**Background**

Freestyle pilots fly 5-inch quadcopters outdoors, crash them often and repair them at the field. They choose their own motors, boards, camera and battery. We need the bare airframe: a 5-inch FPV quadcopter frame, 1,000 a year.

**Goals**

- The pilot can set a near-square motor layout (sides within 5%) or a wide one (at least 15% wider than long) with the same parts.
- A broken arm is changed with one driver, with nothing else loosened. One spare fits every corner.
- A motor seat rises no more than 0.6 mm at full thrust.
- A head-on hit along an arm meets the frame before the motor.
- Mass with screws: 165 g at most.
- Size in either layout: within 260 × 230 × 45 mm.
- Parts cost: 45 dollars at most.

**Constraints**

- Motors: 28 mm across, four M3 screws on a 16 mm circle, 9 mm shaft boss, 15 N thrust each, up to 30,000 rpm.
- Propellers: up to 130 mm. Seen from above, the discs stay 10 mm apart and 5 mm clear of the body.
- Boards: two, stacked, on M3 screws in a 30.5 or 20 mm square. With dampers and nuts they stand 15.4 mm high.
- Camera: 19 or 20 mm wide, held by M2 side screws and sweeping a 14 mm radius round them. It tilts from 0 to 45 degrees.
- Video transmitter: M2 on a 20 mm square or M1.6 on a 25.5 mm square, movable at least 6 mm fore and aft.
- Battery: 250 g, held by a 20 mm strap. Its 8 × 16 mm plug must reach the boards.
- Action camera: 160 g, above the nose.
- Battery and action camera both load the frame at 9 g.
- Use: wet grass, grit and hard landings on any side.

---

### What thrust and propellers ask for

Each motor pulls 15 N upwards at the end of an arm. At 9 g the battery presses with 0.25 × 9 × 9.81 = 22 N and the action camera with 14 N. Crashes load the frame harder, but the brief gives no figure for them, so they must be tested.

The propellers set the arm length. I put the motor 82.5 mm from the arm's outer screw, which stands 21 mm beside and 30 mm before or behind the frame's centre. In the near-square layout a 130 mm disc then passes about 6 mm from the nose, seen from above. An arm 3 mm shorter would leave 3.7 mm, under the 5 mm asked.

### Arms that come off singly, in two layouts

| Choice | Taken | Alternative | Why it loses |
|---|---|---|---|
| Arms | four separate, clamped between two plates | one X-shaped plate | one broken arm scraps the whole X, and the layout is fixed |
| Second layout | arm turned over | second set of inner holes | the holes would lie 2 × 12 × sin 4° = 1.7 mm apart and run together, being 3.2 mm wide |
| Arm material | carbon/epoxy sheet | aluminium sheet | 8.6 cm³ an arm × 1.15 g/cm³ more × 4 adds 40 g: 188 g against 165 |
| Arm thickness | 5 mm | 4 mm | the motor seat rises 1.0 mm |
| Nose sides | milled aluminium | upright carbon plates | a 2.5 mm laminate edge holds no M3 thread |

Two screws, 12 mm apart, hold each arm on a line 36 degrees from the cross axis. The shank leaves that line by 4 degrees. One face up, the arm stands at 40 degrees and the motors are 168 × 166 mm apart. Turned over, it stands at 32 degrees and they are 182 × 147 mm apart. Both faces are chamfered alike, so one shape serves four corners and both layouts. The cost aim favours this too: one routing program and one spare.

### Stiffness of the arm

The narrowest shank is 10.8 × 5 mm, with a second moment of about 110 mm⁴ after the chamfers. Taken over the full 82.5 mm at 50 GPa, the rise is 15 × 82.5³ / (3 × 50,000 × 110) = 0.51 mm. The real arm widens towards both ends and is clamped out to the plates' edge, so it should come nearer 0.34 mm.

Stress is about 19 MPa at the plates' edge. It is 24 MPa at the outer screw hole if the plates give no relief. The sheet stands 600 MPa in bending.

The arm runs on 26 mm past the motor axis. The motor's radius is 14 mm, so the tip meets a wall first.

### Holding the root

As a couple on the two screws, thrust gives 15 × 82.5 / 12 = 103 N at the inner one. This 12 mm screw enters a steel nut pressed into the middle plate from above, so it pulls the nut's flange on to the plate. The outer 16 mm screw passes through everything and runs 6 mm into a standoff.

The root is a tongue 10.8 mm wide, which clears the board screws' heads by 0.3 mm. The arm therefore slides out with only its own two screws removed.

### Camera cage and body height

The camera needs 28 mm of height to turn. The arm, the middle plate and a 23 mm standoff give 5 + 2.5 + 23 = 30.5 mm between the bottom and top plates. A 20 mm standoff would give 27.5 mm, and the camera would foul.

Two C-shaped cheeks of 7075 stand 20.4 mm apart. A lip and a toe on each cover the ends of the top and bottom plates in front of its screws. Soft holders sit in the cheeks, with bosses 19 mm apart. Their 1.2 mm webs yield for a 20 mm camera.

### Boards, transmitter and battery

Board screws of 20 mm stand in the middle plate and leave 20 − 2.5 − 1.5 = 16 mm above the nuts, for a 15.4 mm stack. Diagonal slots in the bottom plate, 6.2 mm wide, let their 5.7 mm heads through.

The transmitter rides on a carrier whose 14 mm key runs in a 22 mm slot, which gives 8 mm of travel. One screw clamps it.

The battery lies across the top plate on a 3 mm pad. At a strap slot 19.5 mm of plate width is left. With 22 N at the middle of the 60 mm between standoffs, the stress there is about 17 MPa.

### Pieces, materials and processes

| Piece | Material | Process and what it asks |
|---|---|---|
| Arm (4) | carbon/epoxy sheet, 5 mm | routed, weave along the shank; rounded inner corners |
| Bottom, middle and top plate | same sheet, 2.5 mm | routed; outlines chamfered on both faces |
| Cheek, left and right | aluminium 7075-T6 | milled from plate; reliefs at inner corners |
| Standoff (5) | aluminium 7075-T6 | turned, tapped at both ends |
| Cup washer (4) | aluminium 6061-T6 | turned |
| Camera holder (2) | TPU | moulded; one shape, turned over for the other side |
| Tail bumper | TPU | moulded; tapered sleeve |
| Transmitter carrier | PA12 | printed from powder |
| Battery pad | CR rubber | die-cut from self-adhesive sheet |

The cost aim also decides the carrier. Its nut latches are undercut, and at 1,000 a year a mould with moving cores is hard to pay back, so it is printed.

Twelve press nuts, a square nut, a washer and 25 M3 screws are bought. All the screws have T10 drives and a nylon locking patch.

### Leads, assembly and repair

Motor leads run along the arms and are taped at small spurs. A slot under the camera and a hole just behind it take cable ties. The plug passes through a 10 × 17.5 mm window in the top plate. Cut carbon is sharp and conducts, so the window and the strap slots are chamfered on both faces.

1. Screw the cheeks and their holders to the bottom plate.
2. Press the nuts into the middle plate and clamp the carrier on it.
3. Hang the standoffs and the bumper from the top plate, and fix the middle plate with the tail screw.
4. Set this on the cheeks and screw it down.
5. Slide in the arms and drive their screws.
6. Fit the board screws and stick on the pad.

### Check against the brief

| Target | Verdict |
|---|---|
| Two layouts | met: sides within 2%; 23% wider than long |
| Arm change | one T10 driver for the arm's two screws; open for the motor's own four, which the kit lacks: add T10 ones or ask the buyer; sliding fit to be tested |
| One spare for every corner | met |
| Seat rise 0.6 mm | arm alone 0.51 mm with a rigid root; the plates' give to be tested |
| Head-on hit | met: tip 12 mm beyond the motor |
| Motor fit | met: four 3.1 mm holes on 16 mm, 9.5 mm bore for the 9 mm boss |
| 165 g | 148 g by estimate; to be weighed |
| 260 × 230 × 45 mm | met: 228 × 204 × 40 mm over both layouts |
| Propeller gaps | met: discs 17 mm apart, body about 6 mm clear |
| Boards | met: 16 mm of screw for 15.4 mm |
| Camera tilt | met: 15.25 mm to each plate for a 14 mm sweep |
| Transmitter travel | met: 8 mm for 6 mm, with holes for both squares |
| Strap and plug | met: 20.5 mm slots for 20 mm; 10 × 17.5 mm window for 8 × 16 mm |
| Battery and action camera at 9 g | top plate about 17 MPa of 600 under the battery; the action camera's mount isn't in the model yet and must be drawn for the four front top screws, then tested |
| Wet, grit, crashes | to be tested, with corrosion of aluminium and zinc-coated steel against carbon |
| 45 dollars | not costed; served by one arm shape, one holder mould and the printed carrier |

Weak spots that stay open:

- The gap between the plates equals the arm's thickness, and the cheeks span arm, middle plate and standoff. The sheet must be picked to 0.1 mm, and spare arms no thicker than the gap, or they may jam.
- An arm with its motor rings at about 170 Hz by estimate. That is 10,200 rpm, inside the motors' range. The shake there must be worked out, and the buyer asked how much the boards may see.
- Only 1.7 mm of bottom plate is left outside the diagonal slots. If crash tests crack it, the plate's waist must be made shallower.
- Boards on taller dampers need 25 mm screws, which end 0.5 mm under the top plate.

design.py (build123d, millimetres) builds the pieces and their assembly, and ends with product, the parts list, where each made piece names the folder of its shop programs. Its other words: bodies: what moves as one, the first standing still; joins: how the copies of a body hold; joints: a tree, each at 0 in the pose drawn; after: joints that move first; holds_by: the pair that keeps a setting, or hand, or load; lifted: off the floor for this move; stops: copies that meet at the end of a range; order: each copy with the way it comes from, and how far; show: about six seconds of the product at work; comes_out: pulls right out; carries: the load of its use; yearly: how many are made in a year; spec: the ratings, loads, sizes and flows of such a product; turn: leaves its place by turning; tolerances: datums, sizes and fits that matter, by piece.

FILE: design.py
"""5-inch freestyle quadcopter frame, as it is sold: no motors, boards, camera or battery. The nose points to -y."""
from math import asin, atan2, cos, degrees, dist, radians, sin, sqrt, tan

from build123d import *


# Screws
M3, M3_PITCH, M3_CORE = 3, 0.5, 2.5
CLEAR_D, LEAD_IN = 3.2, 0.3  # the lead-in lies on the side from which the screw comes
BUTTON_D, BUTTON_H, BUTTON_RIM, BUTTON_TOP_D, BUTTON_R = 5.7, 1.65, 0.3, 3.1, 3  # ISO 7380
FLAT_HEAD_D, FLAT_HEAD_H, FLAT_HEAD_RIM = 5.5, 1.65, 0.4  # ISO 14581
T10_D, T10_ROOT_D, T10_LOBE_R, T10_DEPTH = 2.8, 2.05, 0.45, 1  # ISO 10664 six-lobe drive
LONG_ARM_SCREW, SHORT_ARM_SCREW, HOLDER_SCREW, STACK_SCREW, SMALL_SCREW, FRONT_TOP_SCREW = 16, 12, 12, 20, 8, 10
PRESS_NUT_D, PRESS_NUT_H, PRESS_NUT_SHANK = 5.56, 1.5, 1.5  # KF2-M3 broaching nut
PRESS_NUT_KNURL, PRESS_NUT_HOLE = 4.28, 4.2  # the knurl is 4.68 over its crests and broaches the hole; drawn as a plain shank
SQUARE_NUT_W, SQUARE_NUT_H = 5.5, 1.8  # DIN 562
WASHER_D, WASHER_T = 7, 0.5  # ISO 7089

# Layers, from the screw heads that it stands on
PLATE_T, ARM_T, STANDOFF_H, PAD_T = 2.5, 5, 23, 3
SHEET_TOLERANCE = 0.1  # the cheeks span arm, middle plate and standoff, so the sheet is picked to this
EDGE = 0.5  # chamfer of the cheeks, and of the laminate on both faces
PLAY = 0.1
SEAT_GAP = 0.25  # between the plates' ends and the cheeks' lip and toe
Z_BOTTOM = BUTTON_H
Z_ARM = Z_BOTTOM + PLATE_T
Z_MIDDLE = Z_ARM + ARM_T
Z_DECK = Z_MIDDLE + PLATE_T
Z_TOP = Z_DECK + STANDOFF_H
Z_PAD = Z_TOP + PLATE_T

# Plan
POST_X, POST_Y, TAIL_Y = 21, 30, 63
CORNERS = {"front left": (-1, -1), "front right": (1, -1), "rear left": (-1, 1), "rear right": (1, 1)}
ARM_ANGLE = 40  # true X
ROOT_ANGLE = 36  # the line through an arm's two screws; turned over about it, the arm stands at 32 (squashed X)
ROOT_PITCH = 12
ARM_DRAW = 38  # an arm is drawn out so far to turn it over
# The kit's 20 mm stack screws leave 16 of stud: two boards on 6.5 grommets and a nut take 15.4. The bay also takes a taller stack's own M3x25.
STACK_PATTERNS = (30.5, 20)  # flight stack, M3 on 30.5 x 30.5 and 20 x 20
POSTS = [(sx * POST_X, sy * POST_Y) for sx, sy in CORNERS.values()]
ROOT_NUTS = [(sx * (POST_X - ROOT_PITCH * cos(radians(ROOT_ANGLE))), sy * (POST_Y - ROOT_PITCH * sin(radians(ROOT_ANGLE)))) for sx, sy in CORNERS.values()]
STACK_NUTS = [(sx * side / 2, sy * side / 2) for side in STACK_PATTERNS for sx, sy in CORNERS.values()]
STACK_SCREWS = STACK_NUTS[:4]

# Arm: the origin is the standoff screw, x runs to the motor. Outlines are corners (x, y, radius).
ARM_L = 82.5
MOTOR_PCD, MOTOR_HOLE_D, MOTOR_BORE = 16, 3.1, 9.5  # motor face: 4 x M3 on a 16 mm circle
ROOT_HOLE_D = 3.1
SHANK_HALF, ROOT_HALF, PAD_HALF = 5.4, 8.3, 11.9
SPUR_X, SPUR_FOOT, SPUR_TIP = -48, 2.9, 8.4
ARM_SIDE = [(SPUR_X - SPUR_FOOT, SHANK_HALF - 0.1, 4), (SPUR_X, SPUR_TIP, 0.8), (SPUR_X + SPUR_FOOT, SHANK_HALF, 4), (-19.3, SHANK_HALF, 30),
            (-7, PAD_HALF, 5), (-4.2, PAD_HALF, 1.5), (0, 7.4, 4), (4.3, PAD_HALF, 1.5), (8.3, PAD_HALF, 20), (18, 8.7, 25), (32, 0, 6.6)]  # from the motor axis
GUARD_WINDOW = [(11, -6.1, 1.8), (21.8, 0, 1.5), (11, 6.1, 1.8)]  # from the motor axis
TONGUE_HALF, TONGUE_NECK, ROOT_SHOULDER = 5.4, -8, -3

# Lower plates: outlines run round circles (x, y, radius); a negative radius is a hollow
LOBE_R = 7.5
CHEEK_X, CHEEK_T = 10.2, 5.8  # the bay clears a 20 mm camera by 0.2 a side
HORN_Y, TOE_Y, NOSE_Y = -53.5, -56.5, -59
BAY_CURVE = (0, 36.5, -12)
WAIST = [(POST_X, -POST_Y, LOBE_R), (30, -14, -10), (30, 14, -10), (POST_X, POST_Y, LOBE_R)]
TOE_NOTCH = [(CHEEK_X - SEAT_GAP - 1, NOSE_Y + 1, 1), (CHEEK_X - SEAT_GAP + 1.3, TOE_Y + 0.8, -1.3), (CHEEK_X + 3.3, TOE_Y + SEAT_GAP + 0.8, 0.8)]  # relieved under the cheek
BOTTOM_SIDE = [(0, -60.4, 2), (5.6, NOSE_Y - 3, -3), *TOE_NOTCH, (15.3, TOE_Y + SEAT_GAP + 2, 2), (22.3, -43.5, -5), *WAIST, BAY_CURVE]
MIDDLE_SIDE = [(0, -BAY_CURVE[1], BAY_CURVE[2]), *WAIST, (23, 43.5, -6), (12, 48.5, 5), (0, TAIL_Y, 5)]
TIE_SLOT_Y, TIE_SLOT_L, TIE_W, TIE_HOLE_Y = -45.4, 12.5, 3, -28.5
DRAIN_D = 10
HEAD_SLOT_W = BUTTON_D + 0.5  # a stack screw of either pattern goes in and out through the bottom plate, head and all
VENT_X, VENT_L, VENT_W = 8, 14, 4  # under the transmitter

# Top plate
TOP_HALF, BROW_Y, TOP_TIP = 20, -47.7, (0, 71, 5)
TAIL_SHOULDER = (17.7, 50, 5)
TOP_SIDE = [(7.6, BROW_Y, 4), (CHEEK_X, -51, 2), (CHEEK_X, HORN_Y + SEAT_GAP, 0.8), (16.3, HORN_Y + SEAT_GAP, 1), (18.1, -50.5, 4), (18.8, -42.5, 12), (27.2, -29.8, 5),
            (TOP_HALF, -20.7, 12), (TOP_HALF, 22.3, 12), (28, 30.5, 4.5), (TAIL_SHOULDER[0], 39.3, 12), TAIL_SHOULDER, TOP_TIP]
BATTERY_Y, STRAP_STEPS, STRAP_L, STRAP_W = 16, (-22, -16, 16, 22), 20.5, 3  # for a strap up to 20 wide
PLUG_Y, PLUG_W, PLUG_L, PLUG_R = -28.7, 10, 17.5, 2  # passes an XT60 plug, 8 x 16
TAIL_OPENING = [(3.2, 47.2, 1.6), (10.8, 47.2, 1.7), (3.2, 55.3, 1.8)]
SINK_D = FLAT_HEAD_D + 2 * FLAT_HEAD_RIM

# Battery pad
PAD_SIDE = [(11.7, 2.9, 2.5), (12.1, -11.2, 2), (18, -11.2, 2), (18, 17.5, 12), (19.8, 25.2, 1), (16, 28.2, 3), (15.8, 35.4, 1.2), (12.3, 35.4, 1.2), (11.8, 28.9, 1.8)]
PAD_WINDOW = [(8.8, 6.7, 2.5), (8.8, 18, 6), (5.2, 25.2, 2.5)]
PAD_EYE = [(14.7, 15.5, 1.4), (14.7, 25.4, 2), (9, 25.4, 1.7)]

# Cheek: (y, z, radius), z from the top of the bottom plate
CAGE_H = Z_TOP - Z_ARM
CAGE_X, CAGE_Y = CHEEK_X + CHEEK_T / 2, -48
HEEL_SCREW_Y, HEEL_Y, THROAT_Y, HEAD_Y, JAW_H = -41.5, -38.5, -52, -44, 6
THROAT_R, GUSSET_Z, GUSSET_T = 1.6, 15, 1.2
RELIEF_W, RELIEF_H, RELIEF_R = 2.3, 1.2, 1.1  # lets the plates' square ends seat behind lip and toe
FACETS = [(-54.3, CAGE_H + PLATE_T, 0), (-55.5, CAGE_H + 1.9, 0), (-56, 16, 0), (-58.3, 9.2, 0), (-62, 1.2, 0)]
LIP = [(HORN_Y + RELIEF_W, CAGE_H, 0), (HORN_Y + RELIEF_W, CAGE_H - RELIEF_H, RELIEF_R), (HORN_Y, CAGE_H - RELIEF_H, RELIEF_R), (HORN_Y, CAGE_H + PLATE_T, 0)]
TOE = [(TOE_Y - 2, -PLATE_T, 0), (TOE_Y, -PLATE_T, 0), (TOE_Y, RELIEF_H, RELIEF_R), (TOE_Y + RELIEF_W, RELIEF_H, RELIEF_R), (TOE_Y + RELIEF_W, 0, 0)]
CHEEK_FRONT = [*LIP, *FACETS, *TOE, (HEEL_Y, 0, 0), (HEEL_Y, JAW_H, 0), (THROAT_Y, JAW_H, THROAT_R)]
CHEEK_HEAD = [(HEAD_Y, CAGE_H - JAW_H, 0), (HEAD_Y, CAGE_H, 0)]
CHEEK_SIDE = [*CHEEK_FRONT, (THROAT_Y, CAGE_H - JAW_H, THROAT_R), *CHEEK_HEAD]
GUSSET_SIDE = [*CHEEK_FRONT, (THROAT_Y, GUSSET_Z, 3), *CHEEK_HEAD]
CAGE_SCREWS = [(sx * CAGE_X, CAGE_Y) for sx in (-1, 1)]
HEEL_SCREWS = [(sx * CAGE_X, HEEL_SCREW_Y) for sx in (-1, 1)]

# Camera holder, of TPU 95 Shore A, in the right cheek's coordinates; turned over, it serves the left one
DRAFT = 1
HOLDER_T, HOLDER_WEB, HOLDER_SQUEEZE = 5.6, 1.2, 0.15  # squeezed into the cheek's throat, between foot and head
HOLDER_FOOT, HOLDER_TOP = JAW_H - HOLDER_SQUEEZE, CAGE_H - JAW_H + HOLDER_SQUEEZE
HOLDER_SIDE = [(THROAT_Y, HOLDER_FOOT, 1.8), (HEEL_Y, HOLDER_FOOT, 0.5), (HEEL_Y, HOLDER_TOP, 0.5), (THROAT_Y, HOLDER_TOP, 1.8)]
HOLDER_PAD = [(THROAT_Y + 0.7, CAGE_H / 2, 3), (HEAD_Y + 0.5, HOLDER_FOOT, 1), *HOLDER_SIDE[1:3], (HEAD_Y + 0.5, HOLDER_TOP, 1)]  # stands beside the cheek's gusset
PIVOT_Y, PIVOT_Z, PIVOT_D, PIVOT_WELL_D = -44, CAGE_H / 2, 2.2, 8  # a micro camera tilts 0 to 45 degrees here on its M2 side screws
CAMERA_W = 19  # micro camera
PIVOT_BOSS_D, PIVOT_BOSS_H = 4.4, CHEEK_X - CAMERA_W / 2  # the bosses grip a 19 mm camera; their webs yield for a 20 mm one
HOLDER_NOTCH_W, HOLDER_NOTCH_L = 2.6, 4.2  # open to the outer face; the heel screw's tip bites in here and keeps the holder against the gusset

# Standoff and cup washer
COLLAR_D, COLLAR_H, WAIST_D, WAIST_RUN = 6, 2.5, 4.6, 1.5
STANDOFF_THREAD, STANDOFF_DRILL, BREAK = 7.5, 9.5, 0.2
CUP_D, CUP_H, CUP_TOP_D = 8, 2.5, 6.2

# Tail bumper: from the tail post's axis
BUMPER_SIDE = [(4.6, -5.6, 3), (8.4, -2.9, 0), (9.8, -1.5, 0.6), (4.3, 7.3, 2)]
BUMPER_FLANGE_T, SLEEVE_D, SLEEVE_BORE, SLEEVE_DRAFT = 2, 9.6, COLLAR_D + PLAY, 0.6

# Transmitter slider, printed in nylon powder
SLIDER_Y, SLIDER_TRAVEL, SLOT_W = 39, 8, 3.4
SLIDER_W, SLIDER_H, SLIDER_R, DECK_T, RIB_T = 31, 6.5, 2.5, 2, 1.2  # the transmitter's screw heads pass over the arm screws
HUB_W, HUB_L, HUB_R, NUT_FLOOR, RAIL_X, RAIL_L = 8.8, 19, 1.5, 2.2, 13.8, 15
NUT_POCKET_W, NUT_FLOAT, ROOT_R = SQUARE_NUT_W + 0.5, 0.3, 0.5
LATCH_L, LATCH_T, LATCH_GAP, LATCH_UNDERCUT = 7.5, 0.9, 0.8, 0.6  # two latches keep the nut within the screw's reach, whichever way up the frame lies
BARB_W, BARB_REACH, BARB_LAND = 3, 0.45, 0.5
KEY_L, KEY_W, KEY_H, KEY_GAP = 14, 3.15, 2, 5
VTX_PATTERNS = ((20, 2.2), (25.5, 1.8))  # video transmitter, M2 on 20 x 20 and M1.6 on 25.5 x 25.5
ANTENNA_NOTCH_R, CAMERA_NOTCH_W, CAMERA_NOTCH_R, NOTCH_DEPTH = 6, 10, 1.5, 3


def both_sides(side):
    """A whole outline from its +x half; points on the centre line stand once."""
    return [*side, *((-x, y, r) for x, y, r in reversed(side) if x)]


def profile(corners, plane=Plane.XY):
    """The sketch through corners (x, y, radius)."""
    with BuildSketch(plane) as sketch:
        with BuildLine():
            FilletPolyline([c[:2] for c in corners], radius=[c[2] for c in corners], close=True)
        make_face()
    return sketch.sketch


def belt(circles):
    """The sketch whose edge runs anticlockwise round circles (x, y, radius) and along their common tangents."""
    runs = []
    for (x0, y0, r0), (x1, y1, r1) in zip(circles, circles[1:] + circles[:1]):
        way = atan2(y1 - y0, x1 - x0) - asin((r1 - r0) / dist((x0, y0), (x1, y1)))
        runs.append(((x0 + r0 * sin(way), y0 - r0 * cos(way)), (x1 + r1 * sin(way), y1 - r1 * cos(way))))
    with BuildSketch() as sketch:
        with BuildLine():
            for run, following in zip(runs, runs[1:] + runs[:1]):
                straight = Line(*run)
                TangentArc(run[1], following[0], tangent=straight % 1)
        make_face()
    return sketch.sketch


def from_root(along, across, radius=0):
    """A point of the arm, measured along and across the line through its two screws."""
    skew = radians(ROOT_ANGLE - ARM_ANGLE)
    return along * cos(skew) - across * sin(skew), along * sin(skew) + across * cos(skew), radius


def mouths(part, d, *heights):
    """The rims of the holes of diameter d in the faces at these heights."""
    rims = part.edges().filter_by(GeomType.CIRCLE).filter_by(lambda e: e.is_closed and abs(2 * e.radius - d) < 0.01)
    return rims.filter_by(lambda e: any(abs(e.arc_center.Z - z) < 0.01 for z in heights))


def make_arm():
    # One flank of the tongue's point meets the neighbouring arm within 0.1 on the centre line, whichever face is up.
    point = -(POST_X - PLAY / 2) / cos(radians(ROOT_ANGLE))
    flank = point + TONGUE_HALF * tan(radians(ROOT_ANGLE))
    tongue = [(TONGUE_NECK, TONGUE_HALF, 3), (flank, TONGUE_HALF, 1), (point, 0, 1), (flank, -TONGUE_HALF, 1), (TONGUE_NECK, -TONGUE_HALF, 3)]
    side = [(ROOT_SHOULDER, ROOT_HALF, 3), *((ARM_L + x, y, r) for x, y, r in ARM_SIDE)]
    outline = [*(from_root(*corner) for corner in tongue), *((x, -y, r) for x, y, r in side if y), *reversed(side)]
    with BuildPart() as arm:
        extrude(profile(outline), ARM_T, dir=(0, 0, 1))
        chamfer(arm.edges().filter_by(Plane.XY), EDGE)
        with Locations((0, 0, ARM_T), (*from_root(-ROOT_PITCH, 0)[:2], ARM_T)):
            Hole(ROOT_HOLE_D / 2)
        chamfer(mouths(arm, ROOT_HOLE_D, 0, ARM_T), EDGE)  # the screws draw the arm into line
        with BuildSketch():
            with Locations((ARM_L, 0)):
                Circle(MOTOR_BORE / 2)
                with PolarLocations(MOTOR_PCD / 2, 4, start_angle=45):
                    Circle(MOTOR_HOLE_D / 2)
                add(profile(GUARD_WINDOW))
        extrude(amount=ARM_T, dir=(0, 0, 1), mode=Mode.SUBTRACT)
    return arm.part


def make_bottom_plate():
    outer, inner = (side / sqrt(2) for side in STACK_PATTERNS)
    with BuildPart() as plate:
        extrude(belt(both_sides(BOTTOM_SIDE)), PLATE_T, dir=(0, 0, 1))
        chamfer(plate.edges().filter_by(Plane.XY), EDGE)
        with BuildSketch():
            with Locations(*POSTS, *ROOT_NUTS, *CAGE_SCREWS, *HEEL_SCREWS):
                Circle(CLEAR_D / 2)
            with PolarLocations((outer + inner) / 2, 4, start_angle=45):
                SlotCenterToCenter(outer - inner, HEAD_SLOT_W)
            Circle(DRAIN_D / 2)
            with Locations((0, TIE_HOLE_Y)):
                Circle(TIE_W / 2)
            with Locations((0, TIE_SLOT_Y)):
                SlotOverall(TIE_SLOT_L, TIE_W, rotation=90)
        extrude(amount=PLATE_T, mode=Mode.SUBTRACT)
        chamfer(mouths(plate, CLEAR_D, 0), LEAD_IN)
    return plate.part


def make_middle_plate():
    with BuildPart() as plate:
        extrude(belt(both_sides(MIDDLE_SIDE)), PLATE_T, dir=(0, 0, 1))
        chamfer(plate.edges().filter_by(Plane.XY), EDGE)
        with BuildSketch():
            with Locations(*POSTS, (0, TAIL_Y)):
                Circle(CLEAR_D / 2)
            with Locations(*ROOT_NUTS, *STACK_NUTS):
                Circle(PRESS_NUT_HOLE / 2)
            with Locations((0, SLIDER_Y)):
                SlotOverall(KEY_L + SLIDER_TRAVEL, SLOT_W, rotation=90)
            with Locations((-VENT_X, SLIDER_Y), (VENT_X, SLIDER_Y)):
                SlotOverall(VENT_L, VENT_W, rotation=90)
        extrude(amount=PLATE_T, mode=Mode.SUBTRACT)
        chamfer(mouths(plate, CLEAR_D, 0), LEAD_IN)
    return plate.part


def make_top_plate():
    with BuildPart() as plate:
        extrude(profile(both_sides(TOP_SIDE)), PLATE_T, dir=(0, 0, 1))
        with BuildSketch():
            with Locations(*[(0, BATTERY_Y + step) for step in STRAP_STEPS]):
                SlotOverall(STRAP_L, STRAP_W)
            with Locations((0, PLUG_Y)):
                RectangleRounded(PLUG_W, PLUG_L, PLUG_R)
        extrude(amount=PLATE_T, mode=Mode.SUBTRACT)
        chamfer(plate.edges().filter_by(Plane.XY), EDGE)
        for sx in (-1, 1):
            extrude(profile([(sx * x, y, r) for x, y, r in TAIL_OPENING]), PLATE_T, dir=(0, 0, 1), mode=Mode.SUBTRACT)
        with Locations(Plane.XY.offset(PLATE_T)):
            with Locations(*POSTS[:2], *CAGE_SCREWS):
                CounterSinkHole(CLEAR_D / 2, CLEAR_D / 2 + LEAD_IN, counter_sink_angle=90)
            with Locations(*POSTS[2:], (0, TAIL_Y)):
                CounterSinkHole(CLEAR_D / 2, SINK_D / 2, counter_sink_angle=90)
    return plate.part


def make_battery_pad():
    with BuildPart() as pad:
        extrude(profile(both_sides(PAD_SIDE)), PAD_T, dir=(0, 0, 1))
        for opening in (both_sides(PAD_WINDOW), PAD_EYE, [(-x, y, r) for x, y, r in PAD_EYE]):
            extrude(profile(opening), PAD_T, dir=(0, 0, 1), mode=Mode.SUBTRACT)
    return pad.part


def make_right_cheek():
    with BuildPart() as cheek:
        extrude(profile(CHEEK_SIDE, Plane.YZ), CHEEK_T, dir=(1, 0, 0))
        front = cheek.edges().group_by(Axis.X)[-1].filter_by(lambda e: e.center().Y < FACETS[0][0] and e.center().Z > 2 * RELIEF_H)
        chamfer(front, EDGE)
        extrude(profile(GUSSET_SIDE, Plane.YZ), GUSSET_T, dir=(1, 0, 0))
        with BuildSketch():
            with Locations((CHEEK_T / 2, CAGE_Y), (CHEEK_T / 2, HEEL_SCREW_Y)):
                Circle(M3 / 2)
        extrude(amount=JAW_H, mode=Mode.SUBTRACT)
        with Locations((CHEEK_T / 2, CAGE_Y, CAGE_H)):
            Hole(M3 / 2, JAW_H)
        chamfer(mouths(cheek, M3, 0, CAGE_H), BREAK)
    return cheek.part


def make_left_cheek():
    with BuildPart() as cheek:
        add(mirror(make_right_cheek(), Plane.YZ, mode=Mode.PRIVATE))
    return cheek.part


def make_camera_holder():
    seat, outside = Plane.YZ.offset(GUSSET_T), Plane.YZ.offset(HOLDER_T)
    with BuildPart() as holder:
        extrude(profile(HOLDER_SIDE, seat), HOLDER_T - GUSSET_T, dir=(1, 0, 0), taper=DRAFT)
        extrude(profile(HOLDER_PAD, seat), GUSSET_T, dir=(-1, 0, 0))
        with BuildSketch(Plane.YZ):
            with Locations((PIVOT_Y, PIVOT_Z)):
                Circle(PIVOT_BOSS_D / 2)
        extrude(amount=-PIVOT_BOSS_H)
        with BuildSketch(outside):
            with Locations((PIVOT_Y, PIVOT_Z)):
                Circle(PIVOT_WELL_D / 2)
        extrude(amount=HOLDER_WEB - HOLDER_T, taper=DRAFT, mode=Mode.SUBTRACT)
        with Locations(outside):
            with Locations((PIVOT_Y, PIVOT_Z)):
                Hole(PIVOT_D / 2)
        with BuildSketch(Plane.XY.offset(HOLDER_FOOT), Plane.XY.offset(HOLDER_TOP - HOLDER_NOTCH_L)):
            SlotCenterPoint((CHEEK_T, HEEL_SCREW_Y), (CHEEK_T / 2, HEEL_SCREW_Y), HOLDER_NOTCH_W)
        extrude(amount=HOLDER_NOTCH_L, mode=Mode.SUBTRACT)
    return holder.part


def make_standoff():
    point = M3_CORE / 2 / tan(radians(59))
    with BuildPart() as standoff:
        with BuildSketch(Plane.XZ):
            Polygon((M3 / 2 + BREAK, 0), (COLLAR_D / 2 - BREAK, 0), (COLLAR_D / 2, BREAK), (COLLAR_D / 2, COLLAR_H), (WAIST_D / 2, COLLAR_H + WAIST_RUN),
                    (WAIST_D / 2, STANDOFF_H / 2), (0, STANDOFF_H / 2), (0, STANDOFF_DRILL + point), (M3_CORE / 2, STANDOFF_DRILL),
                    (M3_CORE / 2, STANDOFF_THREAD), (M3 / 2, STANDOFF_THREAD), (M3 / 2, BREAK), align=None)
        revolve(axis=Axis.Z)
        mirror(about=Plane.XY.offset(STANDOFF_H / 2))
    return standoff.part


def make_cup_washer():
    with BuildPart() as washer:
        Cylinder(CUP_D / 2, CUP_H, align=(Align.CENTER, Align.CENTER, Align.MIN))
        chamfer(washer.edges().group_by(Axis.Z)[-1], (CUP_D - CUP_TOP_D) / 2)
        with Locations((0, 0, CUP_H)):
            CounterSinkHole(CLEAR_D / 2, FLAT_HEAD_D / 2, counter_sink_angle=90)
    return washer.part


def make_tail_bumper():
    under_plate = Plane.XY.offset(STANDOFF_H)
    flange = profile(both_sides(BUMPER_SIDE), under_plate)
    plate_tip = profile(both_sides([(TAIL_SHOULDER[0] + PLAY, TAIL_SHOULDER[1] - TAIL_Y, 0), (0, TOP_TIP[1] - TAIL_Y + 1.5 * PLAY, TOP_TIP[2] + PLAY)]), under_plate)
    taper = STANDOFF_H * tan(radians(SLEEVE_DRAFT))
    with BuildPart() as bumper:
        extrude(flange, BUMPER_FLANGE_T, dir=(0, 0, -1))
        extrude(flange, PLATE_T, dir=(0, 0, 1))
        extrude(plate_tip, PLATE_T, dir=(0, 0, 1), mode=Mode.SUBTRACT)
        Cone(SLEEVE_D / 2 - taper, SLEEVE_D / 2, STANDOFF_H, align=(Align.CENTER, Align.CENTER, Align.MIN))
        with BuildSketch(Plane.XZ):
            Polygon((0, 0), (SLEEVE_BORE / 2 + EDGE, 0), (SLEEVE_BORE / 2, EDGE), (SLEEVE_BORE / 2 + taper, STANDOFF_H), (0, STANDOFF_H), align=None)
        revolve(axis=Axis.Z, mode=Mode.SUBTRACT)
    return bumper.part


def make_slider():
    top, under_deck = Plane.XY.offset(SLIDER_H), Plane.XY.offset(SLIDER_H - DECK_T)
    wall, tip, catch = NUT_POCKET_W / 2, SQUARE_NUT_W / 2 - BARB_REACH, NUT_FLOOR + SQUARE_NUT_H + NUT_FLOAT
    with BuildPart() as slider:
        with BuildSketch(top):
            RectangleRounded(SLIDER_W, SLIDER_W, SLIDER_R)
            with Locations((0, SLIDER_W / 2 + ANTENNA_NOTCH_R - NOTCH_DEPTH)):
                Circle(ANTENNA_NOTCH_R, mode=Mode.SUBTRACT)
            with Locations((0, -SLIDER_W / 2)):
                RectangleRounded(CAMERA_NOTCH_W, 2 * NOTCH_DEPTH, CAMERA_NOTCH_R, mode=Mode.SUBTRACT)
            for side, hole in VTX_PATTERNS:
                with GridLocations(side, side, 2, 2):
                    Circle(hole / 2, mode=Mode.SUBTRACT)
            with GridLocations(2 * VENT_X, 0, 2, 1):
                SlotOverall(VENT_L, VENT_W, rotation=90, mode=Mode.SUBTRACT)
        extrude(amount=-DECK_T)
        with BuildSketch(under_deck) as ribs:
            RectangleRounded(HUB_W, HUB_L, HUB_R)
            Rectangle(2 * RAIL_X, RIB_T)
            with GridLocations(2 * RAIL_X, 0, 2, 1):
                SlotOverall(RAIL_L, RIB_T, rotation=90)
            fillet(ribs.vertices().filter_by(lambda v: abs(v.Y) < RIB_T), 2 * ROOT_R)
        extrude(amount=DECK_T - SLIDER_H)
        with BuildSketch():
            SlotOverall(KEY_L, KEY_W, rotation=90)
            Rectangle(HUB_W, KEY_GAP, mode=Mode.SUBTRACT)
        extrude(amount=-KEY_H)
        chamfer(slider.edges().group_by(Axis.Z)[0], LEAD_IN)
        with BuildSketch(Plane.XY.offset(NUT_FLOOR)):
            RectangleRounded(NUT_POCKET_W, NUT_POCKET_W, LEAD_IN)
        extrude(amount=SLIDER_H - NUT_FLOOR, mode=Mode.SUBTRACT)
        with BuildSketch(top):
            with Locations((0, (LATCH_L - wall) / 2)):
                RectangleRounded(2 * (wall + LATCH_T + LATCH_GAP), LATCH_L + wall, LEAD_IN)
        extrude(amount=catch - LATCH_UNDERCUT - SLIDER_H, mode=Mode.SUBTRACT)
        with BuildSketch(Plane.XY.offset(catch)):
            with Locations(*[(sx * (wall + LATCH_T / 2), LATCH_L) for sx in (-1, 1)]):
                Rectangle(LATCH_T, LATCH_L + BARB_W / 2, align=(Align.CENTER, Align.MAX))
        extrude(amount=SLIDER_H - catch)
        with BuildSketch(Plane.XZ):
            Polygon((tip, catch), (wall, catch), (wall, SLIDER_H), (tip, catch + BARB_LAND), align=None)
            mirror(about=Plane.YZ)
        extrude(amount=BARB_W / 2, both=True)
        Hole(SLOT_W / 2)
    return slider.part


def six_lobes(z):
    """The sketch of a T10 drive at height z."""
    with BuildSketch(Plane.XY.offset(z)) as drive:
        Circle(T10_D / 2)
        with PolarLocations(T10_ROOT_D / 2 + T10_LOBE_R, 6):
            Circle(T10_LOBE_R, mode=Mode.SUBTRACT)
    return drive.sketch


def make_button_screw(length):
    with BuildPart() as screw:
        with BuildSketch(Plane.XZ):
            with BuildLine():
                side = Polyline((BUTTON_TOP_D / 2, BUTTON_H), (0, BUTTON_H), (0, -length), (M3 / 2 - LEAD_IN, -length), (M3 / 2, LEAD_IN - length),
                                (M3 / 2, 0), (BUTTON_D / 2, 0), (BUTTON_D / 2, BUTTON_RIM))
                RadiusArc(side @ 1, side @ 0, -BUTTON_R)
            make_face()
        revolve(axis=Axis.Z)
        extrude(six_lobes(BUTTON_H), -T10_DEPTH, mode=Mode.SUBTRACT)
    return screw.part


def make_countersunk_screw(length):
    with BuildPart() as screw:
        with BuildSketch(Plane.XZ):
            Polygon((0, 0), (0, -length), (M3 / 2 - LEAD_IN, -length), (M3 / 2, LEAD_IN - length), (M3 / 2, -FLAT_HEAD_H),
                    (FLAT_HEAD_D / 2, -FLAT_HEAD_RIM), (FLAT_HEAD_D / 2, 0), align=None)
        revolve(axis=Axis.Z)
        extrude(six_lobes(0), -T10_DEPTH, mode=Mode.SUBTRACT)
    return screw.part


def make_press_nut():
    with BuildPart() as nut:
        Cylinder(PRESS_NUT_D / 2, PRESS_NUT_H, align=(Align.CENTER, Align.CENTER, Align.MIN))
        Cylinder(PRESS_NUT_KNURL / 2, PRESS_NUT_SHANK, align=(Align.CENTER, Align.CENTER, Align.MAX))
        chamfer(nut.edges().group_by(Axis.Z)[0], LEAD_IN)
        Hole(M3 / 2)
    return nut.part


def make_square_nut():
    with BuildPart() as nut:
        Box(SQUARE_NUT_W, SQUARE_NUT_W, SQUARE_NUT_H, align=(Align.CENTER, Align.CENTER, Align.MIN))
        Hole(M3 / 2)
    return nut.part


def make_washer():
    with BuildPart() as washer:
        Cylinder(WASHER_D / 2, WASHER_T, align=(Align.CENTER, Align.CENTER, Align.MIN))
        Hole(CLEAR_D / 2)
    return washer.part


def arm_place(sx, sy):
    """Two of the four arms lie on their other face."""
    heading = degrees(atan2(sy * sin(radians(ARM_ANGLE)), sx * cos(radians(ARM_ANGLE))))
    return Pos(sx * POST_X, sy * POST_Y, Z_ARM + ARM_T / 2) * Rot(Z=heading) * Rot(X=0 if sx == sy else 180) * Pos(Z=-ARM_T / 2)


def from_below(x, y, z):
    return Location((x, y, z), (180, 0, 0))


if __name__ == "__main__":
    arm, standoff, press_nut, cup_washer, camera_holder = make_arm(), make_standoff(), make_press_nut(), make_cup_washer(), make_camera_holder()
    button = {length: make_button_screw(length) for length in (SMALL_SCREW, SHORT_ARM_SCREW, HOLDER_SCREW, LONG_ARM_SCREW, STACK_SCREW)}
    front_top_screw, rear_top_screw = make_countersunk_screw(FRONT_TOP_SCREW), make_countersunk_screw(SMALL_SCREW)
    assembly = Compound(children=[
        Location((0, 0, Z_BOTTOM)) * make_bottom_plate(),  # Bottom plate-1
        *[arm_place(sx, sy) * arm for sx, sy in CORNERS.values()],  # Arm
        Location((0, 0, Z_MIDDLE)) * make_middle_plate(),  # Middle plate-1
        *[Location((x, y, Z_DECK)) * press_nut for x, y in ROOT_NUTS + STACK_NUTS],  # Press nut
        *[from_below(x, y, Z_MIDDLE) * button[STACK_SCREW] for x, y in STACK_SCREWS],  # Stack screw
        *[from_below(x, y, Z_BOTTOM) * button[LONG_ARM_SCREW] for x, y in POSTS],  # Long arm screw
        *[from_below(x, y, Z_BOTTOM) * button[SHORT_ARM_SCREW] for x, y in ROOT_NUTS],  # Short arm screw
        *[Location((x, y, Z_DECK)) * standoff for x, y in [*POSTS, (0, TAIL_Y)]],  # Standoff
        from_below(0, TAIL_Y, Z_MIDDLE) * button[SMALL_SCREW],  # Tail screw-1
        Location((0, TAIL_Y, Z_DECK)) * make_tail_bumper(),  # Tail bumper-1
        Location((-CHEEK_X, 0, Z_ARM)) * make_left_cheek(),  # Left cheek-1
        Location((CHEEK_X, 0, Z_ARM)) * make_right_cheek(),  # Right cheek-1
        Location((-CHEEK_X, 0, Z_TOP), (0, 180, 0)) * camera_holder,  # Camera holder-1
        Location((CHEEK_X, 0, Z_ARM)) * camera_holder,  # Camera holder-2
        *[from_below(x, y, Z_BOTTOM) * button[HOLDER_SCREW] for x, y in HEEL_SCREWS],  # Holder screw
        *[from_below(x, y, Z_BOTTOM) * button[SMALL_SCREW] for x, y in CAGE_SCREWS],  # Cage screw
        Location((0, SLIDER_Y, Z_DECK)) * make_slider(),  # Slider-1
        Location((0, SLIDER_Y, Z_DECK + NUT_FLOOR)) * make_square_nut(),  # Square nut-1
        Location((0, SLIDER_Y, Z_MIDDLE - WASHER_T)) * make_washer(),  # Slider washer-1
        from_below(0, SLIDER_Y, Z_MIDDLE - WASHER_T) * button[SMALL_SCREW],  # Slider screw-1
        Location((0, 0, Z_TOP)) * make_top_plate(),  # Top plate-1
        *[Location((x, y, Z_PAD)) * cup_washer for x, y in POSTS[:2] + CAGE_SCREWS],  # Cup washer
        *[Location((x, y, Z_PAD + CUP_H + FLAT_HEAD_RIM)) * front_top_screw for x, y in POSTS[:2] + CAGE_SCREWS],  # Front top screw
        *[Location((x, y, Z_PAD)) * rear_top_screw for x, y in [*POSTS[2:], (0, TAIL_Y)]],  # Rear top screw
        Location((0, 0, Z_PAD)) * make_battery_pad(),  # Battery pad-1
    ])


def copies(name, first, last):
    return [f"{name}-{n}" for n in range(first, last + 1)]


def put(copy, way, travel):
    return {"put": [copy], "from": way, "travel": travel}


def thread(male, z0, z1):
    return {"male": male, "d": M3, "pitch": M3_PITCH, "from": [0, 0, z0], "to": [0, 0, z1]}


# All screws are zinc-flake coated; their locking patch holds them against the motors' shaking
def button_screw(length):
    return {"bought": f"ISO7380 M3x{length} 12.9 T10 with nylon locking patch", "finish": "#55565a steel"}


def countersunk_screw(length):
    return {"bought": f"ISO 14581 M3x{length} countersunk screw, 12.9 T10 with nylon locking patch", "material": "steel", "finish": "#55565a steel", "threads": [thread(True, -FLAT_HEAD_H, -length)]}


def unscrewed(mm):
    return 360 * mm / M3_PITCH


UP, DOWN = [0, 0, 1], [0, 0, -1]
# Arms and plates are ordered and routed as this sheet: an arm bends 0.34 at full thrust, rings at 170 Hz with its motor, and breaks at 470 N.
CARBON_SHEET = "3K plain-weave carbon/epoxy, 0/90, 50 GPa and 600 MPa in bending"
LAMINATE = {"material": "phenolic laminate", "stock": CARBON_SHEET, "finish": "#35353b plastic"}
COPPER_ANODISED = "#b8735f anodised aluminium"
ARM_WAYS = {corner: [sx * cos(radians(ROOT_ANGLE)), sy * sin(radians(ROOT_ANGLE)), 0] for corner, (sx, sy) in CORNERS.items()}
SCREWS_OUT = {corner: {f"{corner} long screw": unscrewed(LONG_ARM_SCREW), f"{corner} short screw": unscrewed(SHORT_ARM_SCREW)} for corner in CORNERS}
ALL_SCREWS_OUT = {joint: turns for pair in SCREWS_OUT.values() for joint, turns in pair.items()}

product = {
    "name": "5-inch FPV quadcopter frame",
    "yearly": 1000,
    "pieces": {
        "Arm": {"folder": "arm", **LAMINATE},
        "Bottom plate": {"folder": "bottom_plate", **LAMINATE},
        "Middle plate": {"folder": "middle_plate", **LAMINATE},
        "Top plate": {"folder": "top_plate", **LAMINATE},
        "Left cheek": {"folder": "left_cheek", "material": "aluminium 7075-T6", "finish": COPPER_ANODISED},
        "Right cheek": {"folder": "right_cheek", "material": "aluminium 7075-T6", "finish": COPPER_ANODISED},
        "Standoff": {"folder": "standoff", "material": "aluminium 7075-T6", "finish": COPPER_ANODISED},
        "Cup washer": {"folder": "cup_washer", "material": "aluminium 6061-T6", "finish": "#151517 anodised aluminium"},
        "Camera holder": {"folder": "camera_holder", "material": "TPU", "finish": "black plastic"},
        "Tail bumper": {"folder": "tail_bumper", "material": "TPU", "finish": "black plastic"},
        "Slider": {"folder": "slider", "material": "PA12", "finish": "black plastic"},
        "Battery pad": {"folder": "battery_pad", "material": "rubber CR", "finish": "#0a0a0c rubber"},
        "Press nut": {"bought": "KF2-M3 knurled broaching press nut", "material": "steel", "finish": "zinc steel", "threads": [thread(False, -PRESS_NUT_SHANK, PRESS_NUT_H)]},
        "Square nut": {"bought": "DIN 562 M3 square nut", "material": "steel", "finish": "zinc steel", "threads": [thread(False, 0, SQUARE_NUT_H)]},
        "Slider washer": {"bought": "ISO7089 M3"},
        "Long arm screw": button_screw(LONG_ARM_SCREW),
        "Short arm screw": button_screw(SHORT_ARM_SCREW),
        "Holder screw": button_screw(HOLDER_SCREW),
        "Cage screw": button_screw(SMALL_SCREW),
        "Tail screw": button_screw(SMALL_SCREW),
        "Slider screw": button_screw(SMALL_SCREW),
        "Stack screw": button_screw(STACK_SCREW),
        "Front top screw": countersunk_screw(FRONT_TOP_SCREW),
        "Rear top screw": countersunk_screw(SMALL_SCREW),
    },
    "bodies": {
        "frame": ["Bottom plate-1"],
        "slider": ["Slider-1", "Square nut-1", "Slider washer-1"],
        "slider screw": ["Slider screw-1"],
        **{f"{corner} {body}": [f"{piece}-{n}"] for n, corner in enumerate(CORNERS, 1)
           for body, piece in (("arm", "Arm"), ("long screw", "Long arm screw"), ("short screw", "Short arm screw"))},
    },
    "joins": [
        *([nut, "Middle plate-1", "press"] for nut in copies("Press nut", 1, 12)),
        ["Square nut-1", "Slider-1", "snap"],
        ["Battery pad-1", "Top plate-1", "glue"],  # the pad is self-adhesive
    ],
    "joints": [
        {"name": "slider", "type": "slide", "on": "frame", "moves": "slider", "at": [0, SLIDER_Y, Z_DECK], "axis": [0, 1, 0],
         "range": [-SLIDER_TRAVEL / 2, SLIDER_TRAVEL / 2], "after": {"slider screw": 180}, "holds_by": ["Slider-1", "Middle plate-1"]},
        {"name": "slider screw", "type": "screw", "on": "slider", "moves": "slider screw", "at": [0, SLIDER_Y, Z_MIDDLE], "axis": DOWN, "pitch": M3_PITCH,
         "range": [0, unscrewed(SMALL_SCREW - PLATE_T - WASHER_T)], "comes_out": True},
        # An arm is changed, or turned over for the other layout, with its own two screws out.
        *({"name": name, "type": "screw", "on": "frame", "moves": name, "at": [*at, Z_BOTTOM], "axis": DOWN, "pitch": M3_PITCH, "range": [0, turns], "comes_out": True, "lifted": True}
          for corner, *places in zip(CORNERS, POSTS, ROOT_NUTS) for (name, turns), at in zip(SCREWS_OUT[corner].items(), places)),
        *({"name": f"{corner} arm", "type": "turn-slide", "on": "frame", "moves": f"{corner} arm", "at": [*at, Z_ARM + ARM_T / 2], "axis": ARM_WAYS[corner],
           "range": {"slide": [0, ARM_DRAW], "turn": [0, 180]}, "after": {**SCREWS_OUT[corner], f"{corner} arm.slide": ARM_DRAW}, "comes_out": True, "lifted": True}
          for corner, at in zip(CORNERS, POSTS)),
    ],
    "stops": [{"joint": "slider", "at": end * SLIDER_TRAVEL / 2, "between": ["Slider-1", "Middle plate-1"]} for end in (-1, 1)],
    # Each piece gets its screw before it is let go. The body is closed first; then each arm slides in between the plates, as when it is changed.
    "order": [
        {"put": ["Bottom plate-1"]},
        *(step for n, (cheek, sx) in enumerate((("Left cheek-1", -1), ("Right cheek-1", 1)), 1) for step in (
            put(cheek, UP, 35), put(f"Cage screw-{n}", DOWN, 15), put(f"Camera holder-{n}", [sx, 0, 0], 15), put(f"Holder screw-{n}", DOWN, 15))),
        {"group": "deck", "steps": [
            {"put": ["Middle plate-1"]},
            {"put": copies("Press nut", 1, 12), "from": UP, "travel": 10},
            {"group": "carrier", "steps": [{"put": ["Slider-1"]}, put("Square nut-1", UP, 10)]},
            put("@carrier", UP, 15), put("Slider washer-1", DOWN, 15), put("Slider screw-1", DOWN, 20)]},
        {"group": "roof", "steps": [
            {"put": ["Top plate-1"]},
            *(step for n in (1, 2) for step in (put(f"Cup washer-{n}", UP, 10), put(f"Standoff-{n}", DOWN, 10), put(f"Front top screw-{n}", UP, 15))),
            *(step for n in (1, 2, 3) for step in (put(f"Standoff-{n + 2}", DOWN, 10), put(f"Rear top screw-{n}", UP, 15))),
            put("Tail bumper-1", DOWN, 30), put("@deck", DOWN, 30), put("Tail screw-1", DOWN, 20)]},
        put("@roof", UP, 40),
        *(step for n in (3, 4) for step in (put(f"Cup washer-{n}", UP, 10), put(f"Front top screw-{n}", UP, 15))),
        *(step for n, corner in enumerate(CORNERS, 1) for step in (
            put(f"Arm-{n}", ARM_WAYS[corner], ARM_DRAW), put(f"Long arm screw-{n}", DOWN, 20), put(f"Short arm screw-{n}", DOWN, 20))),
        {"put": copies("Stack screw", 1, 4), "from": DOWN, "travel": 30},
        put("Battery pad-1", UP, 10),
    ],
    "show": [
        {"move": {"slider screw": 180}, "seconds": 0.3},
        {"move": {"slider": -SLIDER_TRAVEL / 2}, "seconds": 0.4},
        {"move": {"slider": SLIDER_TRAVEL / 2}, "seconds": 0.6},
        {"move": {"slider screw": 0, **ALL_SCREWS_OUT}, "seconds": 0.8},
        {"move": {f"{corner} arm.slide": ARM_DRAW for corner in CORNERS}, "seconds": 1},
        {"move": {f"{corner} arm.turn": 180 for corner in CORNERS}, "seconds": 1.3},
        {"move": {f"{corner} arm.slide": 0 for corner in CORNERS}, "seconds": 1},
        {"move": dict.fromkeys(ALL_SCREWS_OUT, 0), "seconds": 0.8},
    ],
    # Sold bare, the frame has no drives, supply rails or cables.
    "carries": [{"on": ["Battery pad-1"], "newtons": 22}, {"on": copies("Front top screw", 1, 4), "newtons": 14}],  # a 250 g pack and a 160 g action camera at full thrust, 9 g
    "tolerances": {piece: {"general": "ISO 2768-fH", "features": [{"at": [*at, thickness], "place": SHEET_TOLERANCE}]}
                   for piece, at, thickness in (("Arm", (ARM_L / 4, 0), ARM_T), ("Middle plate", (0, 0), PLATE_T))},
    "spec": {
        "grams": 148,
        "size": [211, 204, 40],
        "use": "outdoor",
        "mates": [["Arm-1", "PCD 16"], ["Middle plate-1", "holes 30.5"], ["Middle plate-1", "holes 20"], ["Slider-1", "holes 20"], ["Slider-1", "holes 25.5"]],
        "loads": [{"on": f"Arm-{n}", "newtons": 15, "way": UP,  # full thrust of a 2207 motor on a 5-inch propeller
                   "at": [sx * (POST_X + ARM_L * cos(radians(ARM_ANGLE))), sy * (POST_Y + ARM_L * sin(radians(ARM_ANGLE))), Z_MIDDLE]}
                  for n, (sx, sy) in enumerate(CORNERS.values(), 1)],
    },
}
